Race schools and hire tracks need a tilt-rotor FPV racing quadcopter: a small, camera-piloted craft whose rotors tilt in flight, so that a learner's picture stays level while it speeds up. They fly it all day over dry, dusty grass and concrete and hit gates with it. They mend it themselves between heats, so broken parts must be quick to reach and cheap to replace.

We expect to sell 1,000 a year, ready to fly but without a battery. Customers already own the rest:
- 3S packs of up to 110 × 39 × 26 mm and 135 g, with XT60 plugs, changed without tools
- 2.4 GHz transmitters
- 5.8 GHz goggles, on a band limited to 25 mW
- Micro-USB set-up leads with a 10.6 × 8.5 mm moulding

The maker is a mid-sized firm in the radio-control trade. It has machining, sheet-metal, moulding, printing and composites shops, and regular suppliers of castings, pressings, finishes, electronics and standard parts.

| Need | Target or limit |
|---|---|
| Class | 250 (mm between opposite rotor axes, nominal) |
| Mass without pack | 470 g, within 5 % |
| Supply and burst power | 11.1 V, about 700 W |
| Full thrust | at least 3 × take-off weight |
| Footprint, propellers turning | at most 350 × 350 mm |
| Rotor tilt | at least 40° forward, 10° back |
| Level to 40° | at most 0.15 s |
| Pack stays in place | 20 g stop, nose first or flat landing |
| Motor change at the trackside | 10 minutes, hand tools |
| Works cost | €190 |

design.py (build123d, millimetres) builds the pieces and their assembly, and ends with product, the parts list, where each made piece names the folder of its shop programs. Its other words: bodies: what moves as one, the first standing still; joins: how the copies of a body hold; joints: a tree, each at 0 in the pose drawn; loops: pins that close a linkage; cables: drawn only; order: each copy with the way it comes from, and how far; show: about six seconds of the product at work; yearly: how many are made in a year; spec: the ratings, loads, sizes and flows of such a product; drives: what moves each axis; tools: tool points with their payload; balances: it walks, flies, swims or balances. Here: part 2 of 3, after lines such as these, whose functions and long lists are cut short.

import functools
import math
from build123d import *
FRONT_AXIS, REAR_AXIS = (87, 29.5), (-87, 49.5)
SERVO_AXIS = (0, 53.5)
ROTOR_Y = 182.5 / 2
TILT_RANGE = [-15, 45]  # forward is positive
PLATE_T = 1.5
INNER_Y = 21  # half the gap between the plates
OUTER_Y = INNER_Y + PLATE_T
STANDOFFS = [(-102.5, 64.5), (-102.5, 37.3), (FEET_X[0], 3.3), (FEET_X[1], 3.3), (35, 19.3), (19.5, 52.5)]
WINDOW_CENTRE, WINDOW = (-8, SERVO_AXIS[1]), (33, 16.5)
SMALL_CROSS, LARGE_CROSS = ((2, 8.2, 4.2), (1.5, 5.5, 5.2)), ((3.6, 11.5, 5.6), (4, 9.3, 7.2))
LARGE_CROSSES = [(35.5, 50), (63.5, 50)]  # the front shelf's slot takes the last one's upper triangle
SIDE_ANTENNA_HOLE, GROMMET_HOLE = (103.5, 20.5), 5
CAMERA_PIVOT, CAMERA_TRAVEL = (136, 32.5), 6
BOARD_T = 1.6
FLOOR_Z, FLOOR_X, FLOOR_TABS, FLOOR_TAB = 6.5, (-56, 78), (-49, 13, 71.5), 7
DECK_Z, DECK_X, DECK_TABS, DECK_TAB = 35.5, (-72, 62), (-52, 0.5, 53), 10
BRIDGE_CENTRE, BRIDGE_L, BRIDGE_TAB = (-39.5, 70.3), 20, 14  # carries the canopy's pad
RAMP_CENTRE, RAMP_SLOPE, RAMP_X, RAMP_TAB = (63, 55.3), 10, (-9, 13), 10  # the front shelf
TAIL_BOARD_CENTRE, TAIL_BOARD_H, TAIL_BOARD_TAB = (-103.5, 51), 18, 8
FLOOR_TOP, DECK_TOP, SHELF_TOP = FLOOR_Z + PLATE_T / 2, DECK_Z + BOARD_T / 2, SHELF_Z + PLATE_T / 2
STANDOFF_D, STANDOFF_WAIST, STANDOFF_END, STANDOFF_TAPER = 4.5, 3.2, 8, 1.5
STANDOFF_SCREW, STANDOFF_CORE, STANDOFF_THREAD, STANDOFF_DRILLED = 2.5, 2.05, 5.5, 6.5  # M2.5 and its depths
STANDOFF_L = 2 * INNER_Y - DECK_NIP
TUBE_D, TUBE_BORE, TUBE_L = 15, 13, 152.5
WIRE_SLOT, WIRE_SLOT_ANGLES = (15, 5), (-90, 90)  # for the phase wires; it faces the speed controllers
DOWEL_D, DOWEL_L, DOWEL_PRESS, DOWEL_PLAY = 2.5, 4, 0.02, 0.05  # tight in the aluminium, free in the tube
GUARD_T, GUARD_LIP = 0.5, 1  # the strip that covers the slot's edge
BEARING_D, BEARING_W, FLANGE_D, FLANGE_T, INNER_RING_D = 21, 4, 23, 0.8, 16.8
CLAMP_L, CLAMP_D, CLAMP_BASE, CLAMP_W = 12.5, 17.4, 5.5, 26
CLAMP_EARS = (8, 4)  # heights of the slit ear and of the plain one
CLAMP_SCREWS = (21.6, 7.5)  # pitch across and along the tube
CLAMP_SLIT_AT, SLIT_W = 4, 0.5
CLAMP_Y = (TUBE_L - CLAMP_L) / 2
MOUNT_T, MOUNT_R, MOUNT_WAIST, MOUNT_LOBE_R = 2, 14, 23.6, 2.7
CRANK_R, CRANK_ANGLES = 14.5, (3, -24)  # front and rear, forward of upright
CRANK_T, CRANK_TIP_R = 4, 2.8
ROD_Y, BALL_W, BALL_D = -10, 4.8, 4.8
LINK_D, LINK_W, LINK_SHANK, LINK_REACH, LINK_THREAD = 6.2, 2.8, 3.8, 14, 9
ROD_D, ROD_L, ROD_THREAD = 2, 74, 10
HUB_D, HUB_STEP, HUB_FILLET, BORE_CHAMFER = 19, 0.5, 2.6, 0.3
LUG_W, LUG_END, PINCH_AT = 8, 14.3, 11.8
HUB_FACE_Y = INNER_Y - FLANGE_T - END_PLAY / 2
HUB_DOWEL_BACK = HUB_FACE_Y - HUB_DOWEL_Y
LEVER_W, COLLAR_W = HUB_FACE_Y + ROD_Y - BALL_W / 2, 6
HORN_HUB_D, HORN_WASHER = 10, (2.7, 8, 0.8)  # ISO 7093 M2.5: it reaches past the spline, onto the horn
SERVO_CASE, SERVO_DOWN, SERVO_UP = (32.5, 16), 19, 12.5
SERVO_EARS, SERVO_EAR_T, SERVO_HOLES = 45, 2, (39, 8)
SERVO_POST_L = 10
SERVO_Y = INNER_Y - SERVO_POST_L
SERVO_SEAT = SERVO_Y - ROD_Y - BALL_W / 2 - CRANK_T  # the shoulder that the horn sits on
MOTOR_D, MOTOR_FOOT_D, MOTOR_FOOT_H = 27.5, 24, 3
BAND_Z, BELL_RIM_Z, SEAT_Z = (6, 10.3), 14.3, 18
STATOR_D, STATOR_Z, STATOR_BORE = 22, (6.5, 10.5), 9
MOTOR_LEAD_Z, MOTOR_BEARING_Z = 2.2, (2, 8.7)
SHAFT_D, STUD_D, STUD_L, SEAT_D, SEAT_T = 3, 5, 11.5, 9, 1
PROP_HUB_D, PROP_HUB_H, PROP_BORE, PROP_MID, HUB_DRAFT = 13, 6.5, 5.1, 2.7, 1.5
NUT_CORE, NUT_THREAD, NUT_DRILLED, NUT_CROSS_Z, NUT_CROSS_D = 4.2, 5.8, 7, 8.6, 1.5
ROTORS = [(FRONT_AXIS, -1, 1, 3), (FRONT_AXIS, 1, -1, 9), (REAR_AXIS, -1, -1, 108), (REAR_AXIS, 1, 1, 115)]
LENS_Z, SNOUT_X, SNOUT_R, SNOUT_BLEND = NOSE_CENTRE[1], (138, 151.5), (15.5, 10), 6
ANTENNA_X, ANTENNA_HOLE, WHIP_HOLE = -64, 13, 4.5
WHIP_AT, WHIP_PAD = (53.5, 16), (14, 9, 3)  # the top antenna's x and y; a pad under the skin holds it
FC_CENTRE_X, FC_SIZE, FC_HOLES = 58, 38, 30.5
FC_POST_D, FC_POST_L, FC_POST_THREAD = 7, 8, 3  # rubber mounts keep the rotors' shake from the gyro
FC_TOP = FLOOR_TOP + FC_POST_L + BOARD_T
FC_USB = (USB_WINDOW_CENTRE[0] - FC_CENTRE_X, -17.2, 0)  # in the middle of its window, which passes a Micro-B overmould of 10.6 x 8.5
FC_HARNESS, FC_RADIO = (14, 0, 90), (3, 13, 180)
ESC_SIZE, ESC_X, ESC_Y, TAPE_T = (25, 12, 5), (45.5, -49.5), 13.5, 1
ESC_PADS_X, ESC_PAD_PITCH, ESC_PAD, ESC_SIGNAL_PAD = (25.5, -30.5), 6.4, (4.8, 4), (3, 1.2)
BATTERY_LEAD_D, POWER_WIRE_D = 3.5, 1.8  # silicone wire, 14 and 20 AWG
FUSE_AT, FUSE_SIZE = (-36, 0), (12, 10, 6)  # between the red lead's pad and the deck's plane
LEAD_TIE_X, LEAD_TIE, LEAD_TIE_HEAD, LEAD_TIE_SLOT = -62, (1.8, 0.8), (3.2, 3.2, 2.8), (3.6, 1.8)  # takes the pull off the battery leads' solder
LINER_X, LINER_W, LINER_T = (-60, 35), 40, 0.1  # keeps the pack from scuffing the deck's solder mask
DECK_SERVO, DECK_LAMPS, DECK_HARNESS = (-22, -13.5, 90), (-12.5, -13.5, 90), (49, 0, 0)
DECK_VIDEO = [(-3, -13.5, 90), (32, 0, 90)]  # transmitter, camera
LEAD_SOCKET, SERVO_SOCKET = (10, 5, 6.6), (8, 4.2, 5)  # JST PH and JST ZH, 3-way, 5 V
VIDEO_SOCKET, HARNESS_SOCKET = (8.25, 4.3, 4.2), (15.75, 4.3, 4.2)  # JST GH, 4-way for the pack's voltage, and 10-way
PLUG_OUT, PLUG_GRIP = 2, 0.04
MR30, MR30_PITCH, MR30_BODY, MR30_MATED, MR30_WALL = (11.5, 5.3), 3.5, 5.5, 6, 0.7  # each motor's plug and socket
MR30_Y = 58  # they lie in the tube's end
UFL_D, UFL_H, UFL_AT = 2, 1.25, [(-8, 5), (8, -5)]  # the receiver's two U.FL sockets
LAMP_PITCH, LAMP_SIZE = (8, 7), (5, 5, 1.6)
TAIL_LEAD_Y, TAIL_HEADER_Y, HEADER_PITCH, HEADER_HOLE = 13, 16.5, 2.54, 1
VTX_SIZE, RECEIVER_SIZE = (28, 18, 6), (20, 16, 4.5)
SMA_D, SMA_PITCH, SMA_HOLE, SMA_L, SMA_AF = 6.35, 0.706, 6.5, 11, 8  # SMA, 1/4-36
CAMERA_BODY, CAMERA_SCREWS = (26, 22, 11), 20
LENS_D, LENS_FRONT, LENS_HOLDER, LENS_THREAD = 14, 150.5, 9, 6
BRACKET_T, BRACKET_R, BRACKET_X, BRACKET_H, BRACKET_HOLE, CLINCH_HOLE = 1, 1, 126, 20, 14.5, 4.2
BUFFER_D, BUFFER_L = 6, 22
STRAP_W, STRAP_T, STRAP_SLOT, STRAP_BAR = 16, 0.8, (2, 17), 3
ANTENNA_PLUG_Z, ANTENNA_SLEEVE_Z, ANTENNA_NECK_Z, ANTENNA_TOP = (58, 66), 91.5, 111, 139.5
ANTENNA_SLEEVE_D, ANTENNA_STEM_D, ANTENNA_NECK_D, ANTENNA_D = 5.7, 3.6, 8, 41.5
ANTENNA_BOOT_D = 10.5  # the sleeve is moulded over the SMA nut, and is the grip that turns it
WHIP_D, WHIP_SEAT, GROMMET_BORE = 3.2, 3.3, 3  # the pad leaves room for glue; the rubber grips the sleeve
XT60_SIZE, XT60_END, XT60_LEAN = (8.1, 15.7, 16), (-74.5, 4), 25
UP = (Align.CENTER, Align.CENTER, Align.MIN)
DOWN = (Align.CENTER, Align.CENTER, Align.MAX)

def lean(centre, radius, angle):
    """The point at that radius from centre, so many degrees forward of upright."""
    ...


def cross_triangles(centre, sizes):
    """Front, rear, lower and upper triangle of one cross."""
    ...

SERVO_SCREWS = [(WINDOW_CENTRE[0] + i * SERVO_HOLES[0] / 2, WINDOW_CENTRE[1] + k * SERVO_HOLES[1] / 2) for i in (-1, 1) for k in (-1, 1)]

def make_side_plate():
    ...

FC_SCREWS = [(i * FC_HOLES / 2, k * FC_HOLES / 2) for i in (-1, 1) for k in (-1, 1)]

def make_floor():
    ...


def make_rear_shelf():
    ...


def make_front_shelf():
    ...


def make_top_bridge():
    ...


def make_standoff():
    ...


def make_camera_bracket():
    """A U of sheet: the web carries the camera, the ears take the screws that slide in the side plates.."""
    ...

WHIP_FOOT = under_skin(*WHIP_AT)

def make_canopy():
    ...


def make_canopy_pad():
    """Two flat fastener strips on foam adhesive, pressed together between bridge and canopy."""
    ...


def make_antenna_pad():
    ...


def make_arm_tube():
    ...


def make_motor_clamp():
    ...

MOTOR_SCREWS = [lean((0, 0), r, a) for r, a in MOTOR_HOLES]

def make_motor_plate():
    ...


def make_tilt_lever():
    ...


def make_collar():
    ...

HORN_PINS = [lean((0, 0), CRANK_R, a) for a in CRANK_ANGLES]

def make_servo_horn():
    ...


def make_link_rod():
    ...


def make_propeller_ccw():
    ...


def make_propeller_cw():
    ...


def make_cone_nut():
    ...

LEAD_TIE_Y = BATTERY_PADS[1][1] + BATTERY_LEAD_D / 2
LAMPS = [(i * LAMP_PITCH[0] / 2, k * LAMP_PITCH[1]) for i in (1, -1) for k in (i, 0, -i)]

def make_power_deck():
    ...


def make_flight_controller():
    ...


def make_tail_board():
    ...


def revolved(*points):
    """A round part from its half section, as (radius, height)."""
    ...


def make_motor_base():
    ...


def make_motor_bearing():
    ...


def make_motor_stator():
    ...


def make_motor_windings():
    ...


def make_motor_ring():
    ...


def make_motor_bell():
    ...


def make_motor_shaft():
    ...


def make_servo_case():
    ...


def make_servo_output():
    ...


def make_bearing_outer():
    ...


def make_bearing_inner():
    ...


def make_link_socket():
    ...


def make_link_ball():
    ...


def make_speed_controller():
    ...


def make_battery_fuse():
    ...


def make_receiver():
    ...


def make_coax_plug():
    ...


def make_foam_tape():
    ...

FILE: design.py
def make_video_transmitter():
    with BuildPart() as transmitter:
        with Locations((VTX_SIZE[0] / 2 - 6, 0)):
            Box(*VTX_SIZE, align=DOWN)
        fillet(transmitter.edges().filter_by(Axis.Z), 1)
        Cylinder(SMA_D / 2, SMA_L, align=UP)
    return transmitter.part


def hexagon(across_flats, height, bore):
    with BuildPart(mode=Mode.PRIVATE) as part:
        with BuildSketch():
            RegularPolygon(across_flats / 2, 6, major_radius=False)
            Circle(bore / 2, mode=Mode.SUBTRACT)
        extrude(amount=height)
    return part.part


def make_sma_nut():
    return hexagon(SMA_AF, 2, SMA_D)


def make_antenna_plug():
    nut = hexagon(SMA_AF, ANTENNA_PLUG_Z[1] - ANTENNA_PLUG_Z[0], SMA_D)
    seat = SHELF_TOP - PLATE_T + SMA_L
    with BuildPart() as plug:
        with Locations((0, 0, ANTENNA_PLUG_Z[0])):
            add(nut)
        with Locations((0, 0, seat)):
            Cylinder(SMA_D / 2 + 0.2, ANTENNA_PLUG_Z[1] - seat, align=UP)
    return plug.part


def make_antenna_sleeve():
    r, boot, (low, high), nut = ANTENNA_SLEEVE_D / 2, ANTENNA_BOOT_D / 2, ANTENNA_PLUG_Z, make_antenna_plug()
    blank = revolved((SMA_AF / 2 - 0.5, low), (boot, low), (boot, high + 0.5), (r, high + 4), (r, ANTENNA_SLEEVE_Z), (ANTENNA_STEM_D / 2, ANTENNA_SLEEVE_Z),
                     (ANTENNA_STEM_D / 2, high + 6), (0, high + 6), (0, high), (SMA_AF / 2 - 0.5, high))
    with BuildPart() as sleeve:
        add(blank)
        add(nut, mode=Mode.SUBTRACT)
    return sleeve.part


def make_antenna_stem():
    return revolved((0, ANTENNA_PLUG_Z[1] + 6), (ANTENNA_STEM_D / 2, ANTENNA_PLUG_Z[1] + 6), (ANTENNA_STEM_D / 2, ANTENNA_NECK_Z + 8), (0, ANTENNA_NECK_Z + 8))


def make_antenna_cap():
    r, neck, stem, z = ANTENNA_D / 2, ANTENNA_NECK_D / 2, ANTENNA_STEM_D / 2, ANTENNA_NECK_Z
    with BuildPart() as cap:
        with BuildSketch(Plane.XZ):
            with BuildLine():
                Polyline((0, ANTENNA_TOP), (0, z + 8), (stem, z + 8), (stem, z), (neck, z), (neck, z + 6))
                TangentArc((neck, z + 6), (neck + 4, z + 10), tangent=(0, 1))
                Polyline((neck + 4, z + 10), (r - 3.3, z + 10.5), (r, z + 14.5), (r, z + 15), (r - 0.3, z + 15.1), (r, z + 15.2), (r - 0.2, z + 16.5), (r - 1.5, z + 18.2))
                TangentArc((0, ANTENNA_TOP), (r - 1.5, z + 18.2), tangent=(1, 0))
            make_face()
        revolve(axis=Axis.Z)
    return cap.part


def whip(straight, *points):
    """A sleeved antenna: straight through its grommet or pad, then bent through those points."""
    with BuildPart(mode=Mode.PRIVATE) as part:
        with BuildLine() as path:
            Line((0, 0, -4), (0, 0, straight))
            Spline((0, 0, straight), *points, tangents=[(0, 0, 1), Vector(points[-1]) - Vector(points[-2])])
        with BuildSketch(Plane.XY.offset(-4)):
            Circle(WHIP_D / 2)
        sweep(path=path.wire())
    return part.part


def make_top_antenna():
    return whip(3, (2.5, -1.5, 19), (6.5, -7.5, 40))


def make_side_antenna():
    return whip(3, (0.5, 1.3, 12), (1, 3.5, 21))


def make_grommet():
    flange, r = 1.5, GROMMET_HOLE / 2
    with BuildPart() as grommet:
        with Locations((0, 0, flange / 2), (0, 0, -PLATE_T - flange / 2)):
            Cylinder(r + flange, flange)
        fillet(grommet.edges().filter_by(GeomType.CIRCLE), 0.6)
        Cylinder(r, PLATE_T, align=DOWN)
        Hole(GROMMET_BORE / 2)
    return grommet.part


def make_camera_body():
    with BuildPart() as body:
        with BuildSketch():
            RectangleRounded(*CAMERA_BODY[:2], 2)
        extrude(amount=-CAMERA_BODY[2])
        Cylinder(LENS_D / 2, LENS_HOLDER, align=UP)
        with Locations((0, 0, LENS_HOLDER)):
            Hole(6, LENS_THREAD + 1)  # M12 x 0.5
        with GridLocations(CAMERA_SCREWS, 0, 2, 1):
            Hole(1, 4.5)
    return body.part


def make_camera_lens():
    r, front = LENS_D / 2, LENS_FRONT - BRACKET_X
    back = LENS_HOLDER - LENS_THREAD
    return revolved((0, back), (6, back), (6, LENS_HOLDER), (r, LENS_HOLDER), (r, LENS_HOLDER + 1.5), (6, LENS_HOLDER + 1.5), (6, front - 5), (r, front - 5), (r, front - 0.5),
                    (r - 0.5, front), (4.5, front), (3.2, front - 1.2), (3.4, front - 1.4), (3.4, front - 2.2), (0, front - 2.2))


def make_camera_glass():
    seat = LENS_FRONT - BRACKET_X - 1.2
    with BuildPart() as glass:
        with BuildSketch(Plane.XZ):
            with BuildLine():
                Polyline((0, seat + 0.9), (0, seat - 1), (3.4, seat - 1), (3.4, seat - 0.2), (3.2, seat))
                TangentArc((0, seat + 0.9), (3.2, seat), tangent=(1, 0))
            make_face()
        revolve(axis=Axis.Z)
    return glass.part


def make_battery_plug():
    depth, width, height = XT60_SIZE
    with BuildPart() as plug:  # XT60, male
        with BuildSketch() as plan:
            Rectangle(depth, width)
            chamfer(plan.vertices().group_by(Axis.Y)[-1], 2.5)  # the key
        extrude(amount=height)
        extrude(offset(plan.sketch, -0.8, kind=Kind.INTERSECTION, mode=Mode.PRIVATE), amount=8, mode=Mode.SUBTRACT)
        with Locations((0, 0, 1)), GridLocations(0, 7.2, 1, 2):
            Cylinder(1.75, 8, align=UP)
    return plug.part


def socket(size):
    with BuildPart(mode=Mode.PRIVATE) as part:
        Box(*size, align=UP)
        with Locations((0, 0, 1.2)):
            Box(size[0] - 2, size[1] - 1.4, size[2], align=UP, mode=Mode.SUBTRACT)
            with Locations((0, -size[1] / 2)):
                Box(2.2, 2, size[2], align=UP, mode=Mode.SUBTRACT)  # keyway
    return part.part


def plug(size):
    with BuildPart(mode=Mode.PRIVATE) as part:
        with Locations((0, 0, 1.2)):
            Box(size[0] - 2 + PLUG_GRIP, size[1] - 1.4 + PLUG_GRIP, size[2] - 1.2 + PLUG_OUT, align=UP)
            with Locations((0, 0.7 - size[1] / 2)):
                Box(2, 1.2, size[2] - 1.2, align=UP)  # key
    return part.part


def make_lead_socket():
    return socket(LEAD_SOCKET)


def make_lead_plug():
    return plug(LEAD_SOCKET)


def make_servo_socket():
    return socket(SERVO_SOCKET)


def make_servo_plug():
    return plug(SERVO_SOCKET)


def make_video_socket():
    return socket(VIDEO_SOCKET)


def make_video_plug():
    return plug(VIDEO_SOCKET)


def make_harness_socket():
    return socket(HARNESS_SOCKET)


def make_harness_plug():
    return plug(HARNESS_SOCKET)


def mr30_section(inset):
    """Round at one end and square at the other, which is the key."""
    width, depth = (size - 2 * inset for size in MR30)
    with BuildSketch(mode=Mode.PRIVATE) as section:
        Rectangle(width, depth)
        fillet(section.vertices().group_by(Axis.X)[0], depth / 2 - 0.2)
        fillet(section.vertices().group_by(Axis.X)[-1], 1.2 - inset)
    return section.sketch


def make_phase_socket():
    body, nose = mr30_section(0), mr30_section(MR30_WALL - PLUG_GRIP / 2)
    with BuildPart() as socket:
        extrude(body, amount=-MR30_BODY)
        extrude(nose, amount=MR30_MATED)
    return socket.part


def make_phase_plug():
    body, room = mr30_section(0), mr30_section(MR30_WALL)
    with BuildPart() as plug:
        extrude(body, amount=MR30_MATED + MR30_BODY)
        extrude(room, amount=MR30_MATED, mode=Mode.SUBTRACT)
    return plug.part


def make_usb_socket():
    with BuildPart() as usb:  # micro USB B
        Box(7.5, 5, 2.5, align=UP)
        chamfer(usb.edges().filter_by(Axis.Y).group_by(Axis.Z)[0], 0.8)
        with Locations((0, -1, 0.6)):
            Box(6.2, 4.5, 1.6, align=UP, mode=Mode.SUBTRACT)
        with Locations((0, 0, 1.4)):
            Box(5, 3.5, 0.5, align=UP)
    return usb.part


def make_tail_lamp():
    with BuildPart() as lamp:
        Box(*LAMP_SIZE, align=UP)
        with Locations((0, 0, LAMP_SIZE[2])):
            Hole(2, 0.2)
    return lamp.part


def make_tail_header():
    with BuildPart() as header:
        Box(3 * HEADER_PITCH, HEADER_PITCH, 5, align=UP)
        with GridLocations(HEADER_PITCH, 0, 3, 1):
            Cylinder(0.35, BOARD_T + 1, align=DOWN)
            with Locations((0, 0, 1)):
                Box(1, 1, 5, align=UP, mode=Mode.SUBTRACT)
    return header.part


def make_slot_guard():
    tube = make_arm_tube()
    with BuildPart() as guard:  # a U-section strip, bent round the slot's edge
        with BuildSketch():
            SlotOverall(*[size + 2 * GUARD_LIP for size in WIRE_SLOT])
            SlotOverall(*[size - 2 * GUARD_T for size in WIRE_SLOT], mode=Mode.SUBTRACT)
        extrude(amount=TUBE_D)
        with BuildSketch(Plane.YZ):
            Circle(TUBE_D / 2 + GUARD_T)
            Circle(TUBE_BORE / 2 - GUARD_T, mode=Mode.SUBTRACT)
        extrude(amount=WIRE_SLOT[0], both=True, mode=Mode.INTERSECT)
        add(tube, mode=Mode.SUBTRACT)
    return guard.part


def make_lead_tie():
    width, t = LEAD_TIE
    with BuildPart() as tie:  # through the deck's two slots and over both battery leads
        with BuildSketch(Plane.YZ) as loop:
            with Locations((0, -BOARD_T)):
                Rectangle(2 * LEAD_TIE_Y, BOARD_T + BATTERY_LEAD_D, align=(Align.CENTER, Align.MIN))
            fillet(loop.vertices().group_by(Axis.Y)[-1], BATTERY_LEAD_D / 2)
            bundle = loop.face()
            offset(amount=t)
            add(bundle, mode=Mode.SUBTRACT)
        extrude(amount=width / 2, both=True)
        with Locations((0, 0, BATTERY_LEAD_D)):
            Box(*LEAD_TIE_HEAD, align=UP)
    return tie.part


def make_deck_liner():
    with BuildPart() as liner:
        Box(LINER_X[1] - LINER_X[0], LINER_W, LINER_T, align=DOWN)
    return liner.part


def make_battery_strap():
    """Two halves, looped round the deck's rear bar and the rear foot's standoff. Peeled apart they leave the bay's whole mouth open;
    over the pack's tail they lap by 26."""
    t, foot, under = STRAP_T, STANDOFFS[2], FLOOR_TOP - PLATE_T
    bar, sill = (DECK_X[0] + STRAP_BAR / 2, DECK_Z), (FLOOR_X[0] - t, under - t)
    with BuildPart() as strap:
        with BuildSketch(Plane.XZ):
            for start, end in (((DECK_X[0], DECK_Z - BOARD_T / 2 - t), sill), (sill, (foot[0] - STANDOFF_WAIST / 2, sill[1]))):
                SlotCenterPoint(((start[0] + end[0]) / 2, (start[1] + end[1]) / 2), end, 2 * t)
            with Locations(bar):
                RectangleRounded(STRAP_BAR + 2 * t, BOARD_T + 2 * t, t)
                Rectangle(STRAP_BAR, BOARD_T, mode=Mode.SUBTRACT)
            with Locations(foot):
                Circle(STANDOFF_WAIST / 2 + t)
                Circle(STANDOFF_WAIST / 2, mode=Mode.SUBTRACT)
        extrude(amount=STRAP_W / 2, both=True)
    return strap.part


def make_pack_buffer():
    return sleeve(STANDOFF_WAIST, BUFFER_D, BUFFER_L)  # stretched on


# ---------------------------------------------------------------- bought: fasteners

def screw(d, length, head, key):
    """head: the half section of the head, from its bearing face up."""
    top = head[-1][1]
    blank = revolved((0, -length), (0.38 * d, -length), (d / 2, 0.12 * d - length), (d / 2, 0), *head, (0, top))
    with BuildPart(mode=Mode.PRIVATE) as part:
        add(blank)
        with BuildSketch(Plane.XY.offset(top)):
            RegularPolygon(key / 2, 6, major_radius=False)
        extrude(amount=-0.55 * top, mode=Mode.SUBTRACT)
    return part.part


def make_cap_screw(length):
    return screw(2, length, [(1.9, 0), (1.9, 1.8), (1.75, 2)], 1.5)  # ISO 4762 M2


def make_button_screw(d, length):
    r, high, key = {2.5: (2.35, 1.4, 1.5), 3: (2.85, 1.65, 2)}[d]  # ISO 7380
    return screw(d, length, [(r, 0), (r, 0.15 * high), (0.91 * r, 0.4 * high), (0.7 * r, 0.75 * high), (0.42 * r, high)], key)


def sleeve(bore, d, height):
    return revolved((bore / 2, 0), (d / 2, 0), (d / 2, height), (bore / 2, height))


def make_horn_washer():
    return sleeve(*HORN_WASHER)


def make_clinch_nut():
    return revolved((1.25, -0.9), (CLINCH_HOLE / 2, -0.9), (CLINCH_HOLE / 2, 0), (3.15, 0), (3.15, 1.5), (1.25, 1.5))


def make_lock_nut():
    return hexagon(4, 1.6, ROD_D)  # ISO 4032 M2


def make_servo_post():
    return hexagon(4, SERVO_POST_L, 2)


def make_board_post():
    r, cap = FC_POST_D / 2, FC_POST_THREAD
    half = [(0, cap), (1.5, cap), (1.5, 0), (r, 0), (r, cap - 0.5), (r - 0.7, cap + 0.2)]  # an M3 insert in each end
    return revolved(*half, *[(x, FC_POST_L - z) for x, z in reversed(half)])


def make_dowel():
    r = DOWEL_D / 2
    return revolved((0, 0), (r - 0.2, 0), (r, 0.2), (r, DOWEL_L - 0.2), (r - 0.2, DOWEL_L), (0, DOWEL_L))


# ---------------------------------------------------------------- places

FLIP = Rot(180, 0, 0)


def across(point, y, toward, turn=0):
    """A place at (x, z) and y, whose z points to that side and whose y is turned forward of upright."""
    return Pos(point[0], y, point[1]) * Rot(0, turn, 0) * Rot(0, 0, 90 + 90 * toward) * Rot(90, 0, 0)


def on(board, at):
    """A place on a board, from x, y and an angle."""
    return board * Pos(*at[:2]) * Rot(0, 0, at[2])


AXES, SIDES = (FRONT_AXIS, REAR_AXIS), (-1, 1)
PODS = [Pos(x, side * ROTOR_Y, z - CLAMP_BASE) * Rot(0, 0, 90 - 90 * side) for (x, z), side, _, _ in ROTORS]  # each motor's mounting face
SPINS = [Pos(x, side * ROTOR_Y, z - CLAMP_BASE) * Rot(0, 0, phase) for (x, z), side, _, phase in ROTORS]
CLAMPS = [Pos(x, side * CLAMP_Y, z) * Rot(0, 0, 0 if x > 0 else 180) * Rot(90, 0, 0) for (x, z), side, _, _ in ROTORS]  # slit away from the middle
CLAMP_HEADS = [[c * Pos(s * CLAMP_SCREWS[0] / 2, -CLAMP_BASE - MOUNT_T, k * CLAMP_SCREWS[1] / 2) * Rot(90, 0, 0) for c in CLAMPS for k in (-1, 1)] for s in (1, -1)]
TUBES = [Pos(x, 0, z) * Rot(0, a, 0) * Rot(0, 0, -a) for (x, z), a in zip(AXES, WIRE_SLOT_ANGLES)]  # notches down
BEARINGS = [across(axis, side * (INNER_Y - FLANGE_T), side) for axis in AXES for side in SIDES]
LEVERS = [across(axis, ROD_Y - BALL_W / 2, -1, a) for axis, a in zip(AXES, CRANK_ANGLES)]
COLLARS = [across(axis, HUB_FACE_Y - COLLAR_W, 1, -a) for axis, a in zip(AXES, CRANK_ANGLES[::-1])]
PINCHES = [hub * Pos(LUG_W / 2, -PINCH_AT, (w - HUB_STEP) / 2) * Rot(0, 90, 0) for hubs, w in ((LEVERS, LEVER_W), (COLLARS, COLLAR_W)) for hub in hubs]
DOWELS = [  # in the four clamps, the two levers and the two collars, each flush outside
    *[clamp * Rot(90, 0, 0) * Pos(0, 0, CLAMP_D / 2 - DOWEL_L) for clamp in CLAMPS],
    *[hub * Pos(HUB_D / 2 - DOWEL_L, 0, w - HUB_DOWEL_BACK) * Rot(0, 90, 0) for hubs, w in ((LEVERS, LEVER_W), (COLLARS, COLLAR_W)) for hub in hubs]]
PHASE_PLUGS = [across(axis, side * MR30_Y, side) for axis, side, _, _ in ROTORS]
SERVO = across(SERVO_AXIS, SERVO_Y, -1)
ROD_ENDS = [(lean(SERVO_AXIS, CRANK_R, a), lean(axis, CRANK_R, a)) for axis, a in zip(AXES, CRANK_ANGLES)]  # on the horn, on the lever
ROD_TURNS = [-math.degrees(math.atan2(b[1] - a[1], b[0] - a[0])) for a, b in ROD_ENDS]
LINKS = [across(p, ROD_Y, -1, turn + 180 * k) for ends, turn in zip(ROD_ENDS, ROD_TURNS) for k, p in enumerate(ends)]
DECK, FC = Pos(0, 0, DECK_TOP), Pos(FC_CENTRE_X, 0, FC_TOP)
TAIL = Pos(TAIL_BOARD_CENTRE[0] - BOARD_T / 2, 0, TAIL_BOARD_CENTRE[1]) * Rot(0, -90, 0)  # the tail board's lit face
CAMERA = Plane((BRACKET_X, 0, LENS_Z), x_dir=(0, 1, 0), z_dir=(1, 0, 0)).location
ESCS = [DECK * Pos(x, side * ESC_Y) for x in ESC_X for side in SIDES]
RAMP = Pos(RAMP_CENTRE[0], 0, RAMP_CENTRE[1]) * Rot(0, RAMP_SLOPE, 0)
RECEIVER = RAMP * Pos(2, -2, PLATE_T / 2)
COAX_PLUGS = [RECEIVER * Pos(x, y, TAPE_T + RECEIVER_SIZE[2]) * Rot(0, 0, a) for (x, y), a in zip(UFL_AT, (180, 0))]
SERVO_PLUG, LEAD_PLUGS = on(DECK, DECK_SERVO), [on(DECK, DECK_LAMPS), on(FC, FC_RADIO)]
VIDEO_PLUGS, HARNESS_PLUGS = [on(DECK, at) for at in DECK_VIDEO], [on(DECK, DECK_HARNESS), on(FC, FC_HARNESS)]
PACK_STOP = STANDOFFS[4]
SIDE_WHIP = across(SIDE_ANTENNA_HOLE, -OUTER_Y, -1)
XT60 = Pos(*XT60_END, XT60_SIZE[0] / 2 * math.sin(math.radians(XT60_LEAN))) * Rot(0, -XT60_LEAN, 0)
MAST = Pos(ANTENNA_X, 0, 0)

if __name__ == "__main__":
    side_plate, standoff, tube, clamp, motor_plate = make_side_plate(), make_standoff(), make_arm_tube(), make_motor_clamp(), make_motor_plate()
    lever, collar, rod, link_socket, link_ball = make_tilt_lever(), make_collar(), make_link_rod(), make_link_socket(), make_link_ball()
    outer_ring, inner_ring, cone_nut, shaft = make_bearing_outer(), make_bearing_inner(), make_cone_nut(), make_motor_shaft()
    base, motor_bearing, stator, windings, ring, bell = make_motor_base(), make_motor_bearing(), make_motor_stator(), make_motor_windings(), make_motor_ring(), make_motor_bell()
    m2 = {length: make_cap_screw(length) for length in (5, 6, 8, 10)}
    m2_5, m3 = {length: make_button_screw(2.5, length) for length in (5, 6)}, {length: make_button_screw(3, length) for length in (4, 5)}
    servo_post, clinch_nut, dowel, coax_plug, guard = make_servo_post(), make_clinch_nut(), make_dowel(), make_coax_plug(), make_slot_guard()
    esc, tape, lamp, lock_nut, board_post = make_speed_controller(), make_foam_tape(), make_tail_lamp(), make_lock_nut(), make_board_post()
    lead_socket, lead_plug, harness_socket, harness_plug = make_lead_socket(), make_lead_plug(), make_harness_socket(), make_harness_plug()
    video_socket, video_plug, phase_socket, phase_plug = make_video_socket(), make_video_plug(), make_phase_socket(), make_phase_plug()
    seat, nut_seat = Pos(0, 0, SEAT_Z), Pos(0, 0, SEAT_Z + PROP_HUB_H)
    assembly = Compound(children=[
        *[across((0, 0), y, -1) * side_plate for y in (-INNER_Y, OUTER_Y)],  # Side plate
        *[across(p, STANDOFF_L / 2, -1) * standoff for p in STANDOFFS],  # Standoff
        *[across(p, side * OUTER_Y, side) * m2_5[6] for side in SIDES for p in STANDOFFS],  # Frame screw
        Pos(0, 0, FLOOR_TOP - PLATE_T) * make_floor(),  # Floor-1
        Pos(0, 0, SHELF_TOP - PLATE_T) * make_rear_shelf(),  # Rear shelf-1
        RAMP * Pos(0, 0, -PLATE_T / 2) * make_front_shelf(),  # Front shelf-1
        Pos(BRIDGE_CENTRE[0], 0, BRIDGE_CENTRE[1] - PLATE_T / 2) * make_top_bridge(),  # Top bridge-1
        across(PACK_STOP, BUFFER_L / 2, -1) * make_pack_buffer(),  # Pack buffer-1
        make_battery_strap(),  # Battery strap-1
        make_canopy(),  # Canopy-1

        Pos(BRIDGE_CENTRE[0], 0, BRIDGE_CENTRE[1] + PLATE_T / 2) * make_canopy_pad(),  # Canopy pad-1
        WHIP_FOOT * Pos(0, 0, -WHIP_PAD[2]) * make_antenna_pad(),  # Antenna pad-1
        *[place * outer_ring for place in BEARINGS],  # Bearing outer ring
        *[place * inner_ring for place in BEARINGS],  # Bearing inner ring
        *[place * tube for place in TUBES],  # Arm tube
        *[place * guard for place in TUBES],  # Slot guard
        *[place * lever for place in LEVERS],  # Tilt lever
        *[place * collar for place in COLLARS],  # Collar
        *[place * m2[8] for place in PINCHES],  # Hub screw
        *[place * dowel for place in DOWELS],  # Dowel
        *[place * phase_socket for place in PHASE_PLUGS],  # Phase socket
        *[place * phase_plug for place in PHASE_PLUGS],  # Phase plug
        SERVO * make_servo_case(),  # Servo case-1
        SERVO * make_servo_output(),  # Servo output-1
        *[across(p, INNER_Y, -1) * servo_post for p in SERVO_SCREWS],  # Servo post
        *[across(p, y, side) * m2[6] for y, side in ((OUTER_Y, 1), (SERVO_Y - SERVO_EAR_T, -1)) for p in SERVO_SCREWS],  # Servo screw
        SERVO * Pos(0, 0, SERVO_SEAT) * make_servo_horn(),  # Servo horn-1
        SERVO * Pos(0, 0, SERVO_SEAT + CRANK_T) * make_horn_washer(),  # Horn washer-1
        SERVO * Pos(0, 0, SERVO_SEAT + CRANK_T + HORN_WASHER[2]) * m2_5[6],  # Horn screw-1
        *[across(((a[0] + b[0]) / 2, (a[1] + b[1]) / 2), ROD_Y, -1, turn) * rod for (a, b), turn in zip(ROD_ENDS, ROD_TURNS)],  # Link rod
        *[place * link_socket for place in LINKS],  # Link socket
        *[place * Pos(LINK_REACH) * Rot(0, 90, 0) * lock_nut for place in LINKS],  # Lock nut
        *[across(p, ROD_Y, -1) * link_ball for ends in ROD_ENDS for p in ends],  # Link ball
        *[across(p, ROD_Y + side * BALL_W / 2, side) * m2[8] for ends in ROD_ENDS for side, p in zip(SIDES, ends)],  # Ball screw
        *[place * clamp for place in CLAMPS],  # Motor clamp
        *[pod * Pos(0, 0, -MOUNT_T) * motor_plate for pod in PODS],  # Motor plate
        *[place * m2[10] for place in CLAMP_HEADS[0]],  # Pinch screw
        *[place * m2[6] for place in CLAMP_HEADS[1]],  # Clamp screw
        *[pod * Pos(*p, -MOUNT_T) * FLIP * m3[5] for pod in PODS for p in MOTOR_SCREWS],  # Motor screw
        *[pod * base for pod in PODS],  # Motor base
        *[pod * Pos(0, 0, z) * motor_bearing for pod in PODS for z in MOTOR_BEARING_Z],  # Motor bearing
        *[pod * stator for pod in PODS],  # Motor stator
        *[pod * windings for pod in PODS],  # Motor windings
        *[spin * ring for spin in SPINS],  # Motor ring
        *[spin * bell for spin in SPINS],  # Motor bell
        *[SPINS[k] * shaft for k in (0, 3)],  # Motor shaft RH
        *[SPINS[k] * shaft for k in (1, 2)],  # Motor shaft LH
        SPINS[0] * seat * make_propeller_ccw(),  # Front propeller CCW-1
        SPINS[1] * seat * make_propeller_cw(),  # Front propeller CW-1
        SPINS[2] * seat * make_propeller_cw(),  # Rear propeller CW-1
        SPINS[3] * seat * make_propeller_ccw(),  # Rear propeller CCW-1
        *[SPINS[k] * nut_seat * cone_nut for k in (0, 3)],  # Cone nut RH
        *[SPINS[k] * nut_seat * cone_nut for k in (1, 2)],  # Cone nut LH
        DECK * Pos(0, 0, -BOARD_T) * make_power_deck(),  # Power deck-1
        DECK * Pos(sum(LINER_X) / 2, 0, -BOARD_T) * make_deck_liner(),  # Deck liner-1
        DECK * Pos(LEAD_TIE_X) * make_lead_tie(),  # Lead tie-1
        DECK * Pos(*FUSE_AT) * make_battery_fuse(),  # Battery fuse-1
        *[place * tape for place in (*ESCS, RECEIVER)],  # Foam tape
        *[place * Pos(0, 0, TAPE_T) * esc for place in ESCS],  # Speed controller
        RECEIVER * Pos(0, 0, TAPE_T) * make_receiver(),  # Receiver-1
        *[place * coax_plug for place in COAX_PLUGS],  # Coax plug
        FC * Pos(0, 0, -BOARD_T) * make_flight_controller(),  # Flight controller-1
        *[Pos(FC_CENTRE_X + x, y, FLOOR_TOP) * board_post for x, y in FC_SCREWS],  # Board post
        *[Pos(FC_CENTRE_X + x, y, z) * turn * m3[4] for z, turn in ((FLOOR_TOP - PLATE_T, FLIP), (FC_TOP, Rot())) for x, y in FC_SCREWS],  # Board screw
        FC * Pos(*FC_USB[:2]) * make_usb_socket(),  # USB socket-1
        *[place * lead_socket for place in LEAD_PLUGS],  # Lead socket
        *[place * lead_plug for place in LEAD_PLUGS],  # Lead plug
        SERVO_PLUG * make_servo_socket(),  # Servo socket-1
        SERVO_PLUG * make_servo_plug(),  # Servo plug-1
        *[place * video_socket for place in VIDEO_PLUGS],  # Video socket
        *[place * video_plug for place in VIDEO_PLUGS],  # Video plug
        *[place * harness_socket for place in HARNESS_PLUGS],  # Harness socket
        *[place * harness_plug for place in HARNESS_PLUGS],  # Harness plug
        TAIL * Pos(0, 0, -BOARD_T) * make_tail_board(),  # Tail board-1
        *[TAIL * Pos(*p) * lamp for p in LAMPS],  # Tail lamp
        TAIL * Pos(0, TAIL_HEADER_Y) * make_tail_header(),  # Tail header-1
        CAMERA * make_camera_bracket(),  # Camera bracket-1
        *[across(CAMERA_PIVOT, side * (INNER_Y - BRACKET_T), -side) * clinch_nut for side in SIDES],  # Clinch nut
        *[across(CAMERA_PIVOT, side * OUTER_Y, side) * m2_5[5] for side in SIDES],  # Bracket screw
        CAMERA * make_camera_body(),  # Camera body-1
        CAMERA * make_camera_lens(),  # Camera lens-1
        CAMERA * make_camera_glass(),  # Camera glass-1
        *[CAMERA * Pos(side * CAMERA_SCREWS / 2, 0, BRACKET_T) * m2[5] for side in SIDES],  # Camera screw
        MAST * Pos(0, 0, SHELF_TOP - PLATE_T) * make_video_transmitter(),  # Video transmitter-1
        MAST * Pos(0, 0, SHELF_TOP) * make_sma_nut(),  # SMA nut-1
        MAST * make_antenna_plug(),  # Antenna plug-1
        MAST * make_antenna_sleeve(),  # Antenna sleeve-1
        MAST * make_antenna_stem(),  # Antenna stem-1
        MAST * make_antenna_cap(),  # Antenna cap-1
        SIDE_WHIP * make_grommet(),  # Grommet-1
        WHIP_FOOT * make_top_antenna(),  # Top antenna-1
        SIDE_WHIP * make_side_antenna(),  # Side antenna-1
        XT60 * make_battery_plug(),  # Battery plug-1
    ])


# ---------------------------------------------------------------- the product

def copies(name, *numbers):
    return [f"{name}-{k}" for k in numbers]


def run_of(name, count, first=1):
    return copies(name, *range(first, first + count))


def spot(place, x=0, y=0, z=0):
    return list((place * Pos(x, y, z)).position)


def way(place, x=0, y=0, z=1):
    return [b - a for a, b in zip(spot(place), spot(place, x, y, z))]


def thread(male, d, pitch, start, end, at=(0, 0), **more):
    return {"male": male, "d": d, "pitch": pitch, "from": [*at, start], "to": [*at, end], **more}


def made(folder, material, finish, *threads):
    return {"folder": folder, "material": material, "finish": finish, **({"threads": list(threads)} if threads else {})}


def bought(name, material, finish, grams, *threads):
    return {"bought": name, "material": material, "finish": finish, "grams": grams, **({"threads": list(threads)} if threads else {})}


def fastener(name):
    return {"bought": name, "finish": "blackened steel"}


LAMINATE, COMPOSITE, ALLOY, NYLON = "phenolic laminate", "carbon fibre", "aluminium 6061-T6", "PA6-GF30"
CARBON, RED, DARK, BLACK = "#2b2b2f plastic", "#c4161f anodised", "#1b1b1e anodised", "black plastic"
MOTOR = "brushless outrunner motor 2204, 2300 KV, 11.1 V 12 A, 19 A burst, shaft M5, right- or left-hand"
MINI_SERVO = "hobby servo mini 31 g, metal gears, 5 V 1.2 A, 0.38 N m, 0.14 s per 60 deg"
BEARING = "flanged ball bearing F6702ZZ, 15 x 21 x 4"
BALL_LINK = "ball link M2, ball 4.8, bore 2"
FPV_CAMERA = "FPV camera 1280 x 720, 7 to 14 V 1 W, lens M12, with on-screen voltage read-out"
MUSHROOM = "mushroom antenna 5.8 GHz, circular polarised, SMA nut fixed in its sleeve"
ROTOR_NAMES = ["front right rotor", "front left rotor", "rear right rotor", "rear left rotor"]
ARM_NAMES, ROD_NAMES = ["front arm", "rear arm"], ["front rod", "rear rod"]
SHAFTS = ["Motor shaft RH-1", "Motor shaft LH-1", "Motor shaft LH-2", "Motor shaft RH-2"]
PROPS = ["Front propeller CCW-1", "Front propeller CW-1", "Rear propeller CW-1", "Rear propeller CCW-1"]
NUTS = ["Cone nut RH-1", "Cone nut LH-1", "Cone nut LH-2", "Cone nut RH-2"]


def motor_fixed(k):
    return [f"Motor base-{k}", f"Motor stator-{k}", f"Motor windings-{k}", *copies("Motor bearing", 2 * k - 1, 2 * k)]


def motor_turning(k):
    return [f"Motor bell-{k}", f"Motor ring-{k}", SHAFTS[k - 1]]


def pod_copies(k):
    return [*motor_fixed(k), f"Motor plate-{k}", f"Motor clamp-{k}", f"Dowel-{k}", f"Phase socket-{k}", f"Phase plug-{k}",
            *run_of("Motor screw", 4, 4 * k - 3), *run_of("Pinch screw", 2, 2 * k - 1), *run_of("Clamp screw", 2, 2 * k - 1)]


def arm_copies(k):
    return [f"Arm tube-{k}", f"Slot guard-{k}", f"Tilt lever-{k}", f"Collar-{k}", *copies("Hub screw", k, k + 2), *copies("Dowel", k + 4, k + 6), *run_of("Bearing inner ring", 2, 2 * k - 1),
            f"Link ball-{2 * k}", f"Ball screw-{2 * k}", *pod_copies(2 * k - 1), *pod_copies(2 * k)]


def hub_threads(width):
    z = (width - HUB_STEP) / 2
    return {"male": False, "d": 2, "pitch": 0.4, "from": [-SLIT_W / 2, -PINCH_AT, z], "to": [-LUG_W / 2, -PINCH_AT, z]}


def clamp_threads():
    spans = ((1, CLAMP_SLIT_AT + SLIT_W / 2, CLAMP_EARS[0]), (-1, 0, CLAMP_EARS[1]))
    return [{"male": False, "d": 2, "pitch": 0.4, "from": [s * CLAMP_SCREWS[0] / 2, low - CLAMP_BASE, z], "to": [s * CLAMP_SCREWS[0] / 2, high - CLAMP_BASE, z]}
            for s, low, high in spans for z in (-CLAMP_SCREWS[1] / 2, CLAMP_SCREWS[1] / 2)]


def along_x(male, start, end):
    return {"male": male, "d": 2, "pitch": 0.4, "from": [start, 0, 0], "to": [end, 0, 0]}


PIECES = {
    "Side plate": made("side_plate", LAMINATE, CARBON),
    "Floor": made("floor", LAMINATE, CARBON),
    "Rear shelf": made("rear_shelf", LAMINATE, CARBON),
    "Front shelf": made("front_shelf", LAMINATE, CARBON),
    "Top bridge": made("top_bridge", LAMINATE, CARBON),
    "Motor plate": made("motor_plate", COMPOSITE, CARBON),
    "Arm tube": made("arm_tube", COMPOSITE, CARBON),
    "Standoff": made("standoff", ALLOY, RED, thread(False, 2.5, 0.45, 0, STANDOFF_THREAD), thread(False, 2.5, 0.45, STANDOFF_L, STANDOFF_L - STANDOFF_THREAD)),
    "Motor clamp": made("motor_clamp", ALLOY, RED, *clamp_threads()),
    "Tilt lever": made("tilt_lever", ALLOY, DARK, hub_threads(LEVER_W), thread(False, 2, 0.4, 0, CRANK_T, (0, CRANK_R))),
    "Collar": made("collar", ALLOY, DARK, hub_threads(COLLAR_W)),
    "Servo horn": made("servo_horn", ALLOY, DARK, *[thread(False, 2, 0.4, CRANK_T, 0, p) for p in HORN_PINS]),
    "Link rod": made("link_rod", "stainless steel 304", "stainless steel", *[along_x(True, s * ROD_L / 2, s * (ROD_L / 2 - ROD_THREAD)) for s in SIDES]),
    "Camera bracket": made("camera_bracket", "aluminium 5052-H32", DARK),
    "Antenna pad": made("antenna_pad", "foam", "black rubber"),
    "Canopy": made("canopy", "PC-ABS", "#e8180f paint"),
    "Front propeller CCW": made("propeller_ccw", NYLON, "#1c1d21 plastic"),
    "Front propeller CW": made("propeller_cw", NYLON, "#1c1d21 plastic"),
    "Rear propeller CCW": made("propeller_ccw", NYLON, "#f5352f plastic"),
    "Rear propeller CW": made("propeller_cw", NYLON, "#f5352f plastic"),
    "Cone nut RH": made("cone_nut_rh", ALLOY, DARK, thread(False, 5, 0.8, 0, NUT_THREAD)),
    "Cone nut LH": made("cone_nut_lh", ALLOY, "aluminium", thread(False, 5, 0.8, 0, NUT_THREAD, left=True)),
    "Power deck": made("power_deck", "FR4", BLACK),
    "Flight controller": made("flight_controller", "FR4", BLACK),
    "Tail board": made("tail_board", "FR4", BLACK),
    "Motor base": bought(MOTOR, "aluminium", DARK, 3.5, *[thread(False, 3, 0.5, 0, MOTOR_FOOT_H + 0.5, p) for p in MOTOR_SCREWS]),
    "Motor bearing": bought(MOTOR, "steel", "steel", 0.7),
    "Motor stator": bought(MOTOR, "silicon steel", "dark grey steel", 5),
    "Motor windings": bought(MOTOR, "copper", "copper", 4.5),
    "Motor ring": bought(MOTOR, "steel", "chrome", 5),
    "Motor bell": bought(MOTOR, "aluminium", DARK, 2.6),
    "Motor shaft RH": bought(MOTOR, "steel", "steel", 3, thread(True, 5, 0.8, SEAT_Z + STUD_L, SEAT_Z + 3)),
    "Motor shaft LH": bought(MOTOR, "steel", "steel", 3, thread(True, 5, 0.8, SEAT_Z + STUD_L, SEAT_Z + 3, left=True)),
    "Servo case": bought(MINI_SERVO, "PA6-GF30", BLACK, 29.5),
    "Servo output": bought(MINI_SERVO, "brass", "brass", 1.5, thread(False, 2.5, 0.45, SERVO_SEAT + CRANK_T - 0.3, SERVO_SEAT + CRANK_T - 6.5)),
    "Bearing outer ring": bought(BEARING, "bearing steel", "steel", 2.6),
    "Bearing inner ring": bought(BEARING, "bearing steel", "steel", 1.3),
    "Link socket": bought(BALL_LINK, "PA6", BLACK, 0.2, along_x(False, LINK_REACH, LINK_REACH - LINK_THREAD)),
    "Link ball": bought(BALL_LINK, "brass", "brass", 0.4),
    "Speed controller": bought("brushless speed controller 20 A, 25 A burst, 2S to 4S, with stall and heat protection, no low-voltage cut, sleeved", "FR4", BLACK, 7),
    "Receiver": bought("radio receiver 2.4 GHz, two U.FL antenna sockets, serial output, 5 V 0.2 W", "FR4", BLACK, 3),
    "Video transmitter": bought("video transmitter 5.8 GHz 25 mW, 7 to 24 V 1 W, SMA jack", "aluminium", "dark grey paint", 8, thread(True, SMA_D, SMA_PITCH, SMA_L, 0)),
    "SMA nut": bought("SMA panel nut 1/4-36", "brass", "brass", 0.4, thread(False, SMA_D, SMA_PITCH, 0, 2)),
    "Antenna plug": bought(MUSHROOM, "brass", "brass", 2.5, thread(False, SMA_D, SMA_PITCH, ANTENNA_PLUG_Z[0], SHELF_TOP - PLATE_T + SMA_L)),
    "Antenna sleeve": bought(MUSHROOM, "polyolefin", BLACK, 0.8),
    "Antenna stem": bought(MUSHROOM, "copper", "#e0201c plastic", 2),
    "Antenna cap": bought(MUSHROOM, "ABS", "#26272b plastic", 7),
    "Top antenna": bought("sleeved antenna 2.4 GHz, 45 long, on 100 of coax", "polyolefin", BLACK, 0.7),
    "Side antenna": bought("sleeved antenna 2.4 GHz, 27 long, on 70 of coax", "polyolefin", BLACK, 0.4),
    "Grommet": bought("rubber grommet for a 5 mm hole, 5 x 3, 1.5 mm panel", "rubber", "black rubber", 0.19),
    "Slot guard": bought("rubber edge guard, U-section for a 1 mm wall, 36 long", "rubber", "black rubber", 0.1),
    "Lead tie": bought("cable tie 1.8 x 71, nylon, 36 N", "pa66", BLACK, 0.1),
    "Deck liner": bought("self-adhesive polyester insulating tape 40 x 0.1, 95 long", "PET", BLACK, 0.5),
    "Camera body": bought(FPV_CAMERA, "ABS", BLACK, 8, *[thread(False, 2, 0.4, 0, -4.5, (s * CAMERA_SCREWS / 2, 0)) for s in SIDES],
                          thread(False, 12, 0.5, LENS_HOLDER, LENS_HOLDER - LENS_THREAD - 1)),
    "Camera lens": bought(FPV_CAMERA, "ABS", BLACK, 3.5, thread(True, 12, 0.5, LENS_HOLDER - LENS_THREAD, LENS_HOLDER)),
    "Camera glass": bought(FPV_CAMERA, "glass", "#10121c plastic", 0.1),
    "Battery plug": bought("XT60 battery plug, male, 60 A", "PA6", "#e9b232 plastic", 3.5),
    "Battery fuse": bought("surface-mount fuse 80 A, 32 V DC, breaks 500 A", "FR4", "white plastic", 2),
    "Battery strap": bought("two-sided hook-and-loop strap 16 wide, in two halves", "fabric", "black fabric", 2),
    "Pack buffer": bought("silicone tube 6 x 3, 22 long", "silicone", "black rubber", 0.5),
    "Canopy pad": bought("self-adhesive mushroom-head fastener pair 16 x 12.7, 5.7 mated", "foam", "black fabric", 0.6),  # polyolefin strips on acrylic foam
    "Foam tape": bought("double-sided foam tape 18 x 9 x 1", "foam", "black rubber", 0.05),
    "Lead socket": bought("JST PH socket, 3-way, upright, 2 A", "PA6", "white plastic", 0.3),
    "Lead plug": bought("JST PH plug, 3-way, 2 A", "PA6", "white plastic", 0.2),
    "Servo socket": bought("JST ZH socket, 3-way, upright, 2 A", "PA6", "white plastic", 0.2),
    "Servo plug": bought("JST ZH plug, 3-way, 2 A", "PA6", "white plastic", 0.1),
    "Video socket": bought("JST GH socket, 4-way, upright, 1 A", "PA6", "white plastic", 0.15),
    "Video plug": bought("JST GH plug, 4-way, 1 A", "PA6", "white plastic", 0.1),
    "Harness socket": bought("JST GH socket, 10-way, upright, 1 A", "PA6", "white plastic", 0.3),
    "Harness plug": bought("JST GH plug, 10-way, 1 A", "PA6", "white plastic", 0.2),
    "Phase socket": bought("MR30 motor socket, 3-way, 15 A, 30 A burst", "PA6", "#e9b232 plastic", 1.1),
    "Phase plug": bought("MR30 motor plug, 3-way, 15 A, 30 A burst", "PA6", "#e9b232 plastic", 1),
    "Coax plug": bought("U.FL plug for 1.13 coax", "brass", "brass", 0.06),
    "USB socket": bought("micro USB B socket", "stainless steel", "steel", 0.3),
    "Tail lamp": bought("addressable LED WS2812B, 5 V 0.3 W", "PA6", "white plastic", 0.1),
    "Tail header": bought("pin socket 1 x 3, 2.54", "PA6", BLACK, 0.2),
    "Servo post": bought("hexagon standoff M2 x 10, female-female, 4 across flats, brass", "brass", "brass", 0.98, thread(False, 2, 0.4, 0, 5), thread(False, 2, 0.4, SERVO_POST_L, 5)),
    "Board post": bought("anti-vibration standoff M3, 7 x 8, rubber between two tapped inserts", "rubber", "black rubber", 0.7,
                         thread(False, 3, 0.5, 0, FC_POST_THREAD), thread(False, 3, 0.5, FC_POST_L, FC_POST_L - FC_POST_THREAD)),
    "Horn washer": bought("large washer ISO7093 M2.5, 8 x 0.8, zinc steel", "mild steel", "zinc steel", 0.28),
    "Clinch nut": {"bought": "CLINCH M2.5"},
    "Lock nut": {"bought": "ISO4032 M2"},
    "Dowel": {"bought": f"ISO2338 {DOWEL_D}x{DOWEL_L}"},
    # Every screw that goes into metal has medium threadlocker, which no join names
    **{name: fastener(f"ISO7380 {size}") for name, size in (("Bracket screw", "M2.5x5"), ("Frame screw", "M2.5x6"), ("Horn screw", "M2.5x6"), ("Motor screw", "M3x5"), ("Board screw", "M3x4"))},
    **{name: fastener(f"ISO4762 M2x{length}") for name, length in (("Camera screw", 5), ("Servo screw", 6), ("Clamp screw", 6), ("Hub screw", 8), ("Ball screw", 8), ("Pinch screw", 10))},
}

BODIES = {
    "frame": ["Side plate-1", "Side plate-2"],
    "horn": ["Servo output-1", "Servo horn-1", "Horn washer-1", "Horn screw-1", *copies("Link ball", 1, 3), *copies("Ball screw", 1, 3)],
    **{name: [f"Link rod-{k}", *run_of("Link socket", 2, 2 * k - 1), *run_of("Lock nut", 2, 2 * k - 1)] for k, name in enumerate(ROD_NAMES, 1)},
    **{name: arm_copies(k) for k, name in enumerate(ARM_NAMES, 1)},
    **{name: [*motor_turning(k), PROPS[k - 1], NUTS[k - 1]] for k, name in enumerate(ROTOR_NAMES, 1)},
}


def pivot(point, y):
    return {"at": [point[0], y, point[1]], "axis": [0, 1, 0]}


JOINTS = [
    {"name": "tilt", "type": "hinge", "on": "frame", "moves": "horn", **pivot(SERVO_AXIS, SERVO_Y - SERVO_SEAT), "range": TILT_RANGE},
    *[{"name": name, "type": "hinge", "on": "frame", "moves": name, **pivot(axis, 0), "range": TILT_RANGE} for name, axis in zip(ARM_NAMES, AXES)],
    *[{"name": name, "type": "hinge", "on": "horn", "moves": name, **pivot(ends[0], ROD_Y), "range": [-TILT_RANGE[1], -TILT_RANGE[0]]} for name, ends in zip(ROD_NAMES, ROD_ENDS)],
    *[{"name": name, "type": "hinge", "on": ARM_NAMES[k // 2], "moves": name, "at": spot(PODS[k], z=STATOR_Z[0]), "axis": [0, 0, ROTORS[k][2]]} for k, name in enumerate(ROTOR_NAMES)],
]

DECK_SOCKETS = ["Servo socket-1", "Lead socket-1", *run_of("Video socket", 2), "Harness socket-1", "Battery fuse-1"]  # and the fuse, soldered with them
FC_SOCKETS = ["Lead socket-2", "Harness socket-2", "USB socket-1"]
JOINS = [
    *[[f"Bearing outer ring-{k}", f"Side plate-{2 - k % 2}", "glue"] for k in range(1, 5)],  # retaining compound; the flange takes the side load
    *[[f"{hub}-{k}", f"Arm tube-{k}", "clamp"] for hub in ("Tilt lever", "Collar") for k in (1, 2)],
    *[[f"Motor clamp-{k}", f"Arm tube-{(k + 1) // 2}", "clamp"] for k in range(1, 5)],
    *[[dowel, hub, "press"] for dowel, hub in zip(run_of("Dowel", 8), (*run_of("Motor clamp", 4), *run_of("Tilt lever", 2), *run_of("Collar", 2)))],
    # Dabs of soft neutral-cure silicone, cut with a knife for service; the frame screws then nip each deck between the plates
    *[[f"{deck}-1", "Side plate-2", "glue"] for deck in ("Floor", "Power deck", "Rear shelf", "Front shelf", "Top bridge", "Tail board")],
    *[[nut, "Camera bracket-1", "press"] for nut in run_of("Clinch nut", 2)],  # clinched: the sheet flows into the shank's groove
    *[[f"Foam tape-{k}", other, "glue"] for k in range(1, 5) for other in ("Power deck-1", f"Speed controller-{k}")],
    *[["Foam tape-5", other, "glue"] for other in ("Front shelf-1", "Receiver-1")],
    *[["Canopy pad-1", other, "glue"] for other in ("Top bridge-1", "Canopy-1")],  # one strip is stuck to each, and the two peel apart by hand
    ["Deck liner-1", "Power deck-1", "glue"], ["Lead tie-1", "Power deck-1", "tie"],
    *[["Battery strap-1", anchor, "tie"] for anchor in ("Standoff-3", "Power deck-1")],  # each half closes on itself by hook and loop
    *[[part, "Power deck-1", "solder"] for part in DECK_SOCKETS],
    *[[part, "Flight controller-1", "solder"] for part in FC_SOCKETS],
    *[[part, "Tail board-1", "solder"] for part in (*run_of("Tail lamp", 6), "Tail header-1")],
    # The plugs hold by their own detents and latches, and pull out again
    *[[f"{kind} plug-{k}", f"{kind} socket-{k}", "press"] for kind, count in (("Lead", 2), ("Servo", 1), ("Video", 2), ("Harness", 2), ("Phase", 4)) for k in range(1, count + 1)],
    *[[plug, "Receiver-1", "press"] for plug in run_of("Coax plug", 2)],
    *[[f"Slot guard-{k}", f"Arm tube-{k}", "snap"] for k in (1, 2)],
    *[["Antenna pad-1", other, "glue"] for other in ("Canopy-1", "Top antenna-1")],
    ["Grommet-1", "Side plate-1", "snap"], ["Side antenna-1", "Grommet-1", "press"],
]


# Battery rail, 11.1 V (3S), 9 A hovering and 64 A for seconds: XT60 plug, two 14 AWG leads tied to the deck, an 80 A fuse, the deck's planes.
#   Four speed controllers, 20 A each, on 20 AWG pairs from the deck. The three 20 AWG phase wires of each are drawn through the tube's slot
#   while the frame is open, and get their MR30 socket outside the tube's end; the motor plugs in there, and both are pushed back into the bore.
# Filtered rail, 11.1 V, 0.2 A: a 0.5 A resettable fuse and a choke on the deck; camera and video transmitter, each on a four-way plug;
# the camera's fourth core senses the pack.
# 5 V rail, 3 A: a 2 A resettable fuse and the deck's step-down converter; servo (1.2 A stalled), tail lamps (0.4 A), buzzer (0.1 A),
#   flight controller and receiver (0.2 A).
# 3.3 V rail, 0.1 A: the flight controller's regulator; processor and inertial sensor.
# Signals: the controller's four motor outputs, its servo and buzzer outputs and its lamp data go by the ten-way harness to the deck, and from
#   there by a wire to each speed controller and by the servo and tail leads. The receiver has a three-way lead to the controller.
#   The harness's other three ways are 5 V, ground and a quarter of the pack's voltage, by which the controller warns and lands.
# The motors have no encoder or brake. The craft stops on the disarm switch, on loss of signal, or when the plug is pulled.
def cable(d, colour, *points):
    """points: (x, y, z) on the frame, or (body, (x, y, z)), each with a direction after it where one is wanted."""
    rows = [list(p) if isinstance(p[0], str) else ["frame", p] if len(p) == 3 else ["frame", *p] for p in points]
    return {"d": d, "finish": f"{colour} rubber", "through": [[body, *map(list, rest)] for body, *rest in rows]}


PHASE_LOOPS = [[(72, 4.5, 27.5), (68, 8, 31), (66.5, 12.5, 37.5)], [(-73.3, 4.5, 49.8), (-71.6, 7, 44.5), (-70.5, 12, 40)]]  # front and rear, on the left


PHASE_COIL_R, PHASE_COIL_Y, PHASE_COIL_PITCH = 4, (44, 14), 15  # two loose turns in the bore: they give 28, so that the socket pulls out of the tube's end


def phase_wires(k, n):
    """One of a motor's three phases: from the motor to its plug; and from the socket along the tube, out of its slot, and in a loop with slack for the whole tilt to the speed controller."""
    (x, z), side, _, _ = ROTORS[k]
    arm, forward, inward = ARM_NAMES[k // 2], 1 if x > 0 else -1, (0, -side, 0)
    step, fan, slot = (POWER_WIRE_D + 0.1) * n, 2.8 * n, WIRE_SLOT_ANGLES[k // 2]

    def out(radius, y, turn=0):
        px, pz = lean((x, z), radius, slot + turn)
        return arm, (px, side * y, pz)

    motor = (arm, (x - forward * step, side * (ROTOR_Y - 9.3), z - CLAMP_BASE + MOTOR_LEAD_Z), inward)
    plug, socket = ((*out(MR30_PITCH * n, MR30_Y + y), inward) for y in (MR30_MATED + MR30_BODY, -MR30_BODY))
    turns = (PHASE_COIL_Y[0] - PHASE_COIL_Y[1]) // PHASE_COIL_PITCH
    coil = [out(PHASE_COIL_R, PHASE_COIL_Y[0] - PHASE_COIL_PITCH * q / 4, 90 * q + 120 * (1 - n) - 30) for q in range(4 * turns + 1)]
    end = (ESC_X[k // 2] + forward * ESC_SIZE[0] / 2, side * (ESC_Y + fan), DECK_TOP + TAPE_T + ESC_SIZE[2] / 2)
    loop = [(px, side * (y + fan), pz) for px, y, pz in PHASE_LOOPS[k // 2]]
    return [cable(POWER_WIRE_D, "black", motor, plug),
            cable(POWER_WIRE_D, "black", socket, *coil, out(1.5 + 0.7 * step, 6 + 0.7 * step), out(TUBE_D / 2, 3.3 + step), *loop, (end, (-forward, 0, 0)))]


def controller_lead(k, offset, d, colour):
    """From a speed controller's inner end down to its pad on the deck."""
    y, forward = ROTORS[k][1] * ESC_Y + offset, 1 if k < 2 else -1
    return cable(d, colour, ((ESC_X[k // 2] - forward * ESC_SIZE[0] / 2, y, DECK_TOP + TAPE_T + ESC_SIZE[2] - 1.5), (-forward, 0, 0)),
                 ((ESC_PADS_X[k // 2], y, DECK_TOP), (-forward * 0.4, 0, -1)))


def battery_lead(pad, colour):
    """Through the tie and over the strap, then in a bight: 45 is free, so that the plug swings back past the tail while the pack goes in."""
    side, y, z = pad[1] / abs(pad[1]), pad[1], DECK_TOP + BATTERY_LEAD_D / 2
    return cable(BATTERY_LEAD_D, colour, *[((x, y, z), BEHIND) for x in (pad[0], LEAD_TIE_X)], *[((DECK_X[0] + dx, y, z + STRAP_T), BEHIND) for dx in (STRAP_BAR, -3)],
                 (DECK_X[0] - 14, y + XT60_END[1] / 2, DECK_Z - 6), (spot(XT60, 0, side * 3.6, XT60_SIZE[2]), way(XT60, z=-1)))


def plug_top(place, size, x=0):
    return spot(place, x, 0, size[2] + PLUG_OUT)


def lead(place, size, pitch, colours, way_points, end, direction, fan=(0, 1.1, 0)):
    """Cores side by side from the plug at that place; fan is the step from core to core at the far end."""
    cores = [(k - (len(colours) - 1) / 2, colour) for k, colour in enumerate(colours)]
    return [cable(1, colour, (plug_top(place, size, pitch * n), ABOVE), *[(x, y + 1.1 * n, z) for x, y, z in way_points],
                  ([v + n * step for v, step in zip(end, fan)], direction)) for n, colour in cores]

def servo_wire(n, colour):
    """Out of the servo's base, in through the left plate, across the body and, twisted, back along the right window."""
    dz, window = 1.1 * n, cross_triangles(LARGE_CROSSES[0], LARGE_CROSS)[1]
    hole = (window[1][0] + 2.8, window[0][1] + dz)
    twist = [(x, *lean((-18, 49), 0.8, 120 * n + 30 * x)) for x in range(15, -16, -3)]
    return cable(1.1, colour, ((WINDOW_CENTRE[0] + SERVO_CASE[0] / 2, OUTER_Y + 5, SERVO_AXIS[1] + dz), AHEAD), (19, OUTER_Y + 4.8, hole[1] + 1.5),
                 ((hole[0], INNER_Y + PLATE_T / 2, hole[1]), RIGHT), (hole[0], -6, 48 + dz), (21, -16.5, 47.5 + dz), *twist,
                 (plug_top(SERVO_PLUG, SERVO_SOCKET, 1.5 * n), BELOW))


ABOVE, BELOW, LEFT, RIGHT, AHEAD, BEHIND = (0, 0, 1), (0, 0, -1), (0, 1, 0), (0, -1, 0), (1, 0, 0), (-1, 0, 0)
RECEIVER_BODY = RECEIVER * Pos(0, 0, TAPE_T + RECEIVER_SIZE[2] / 2)
VTX_FRONT = (ANTENNA_X + VTX_SIZE[0] - 6, -5, SHELF_TOP - PLATE_T - VTX_SIZE[2] / 2)
COAX_ENDS = [(spot(plug, UFL_D + 1, 0, UFL_H), way(plug, 1, 0, 0)) for plug in COAX_PLUGS]
SIGNAL_LEAD, VIDEO_LEAD = ("black", "red", "white"), ("black", "red", "yellow")
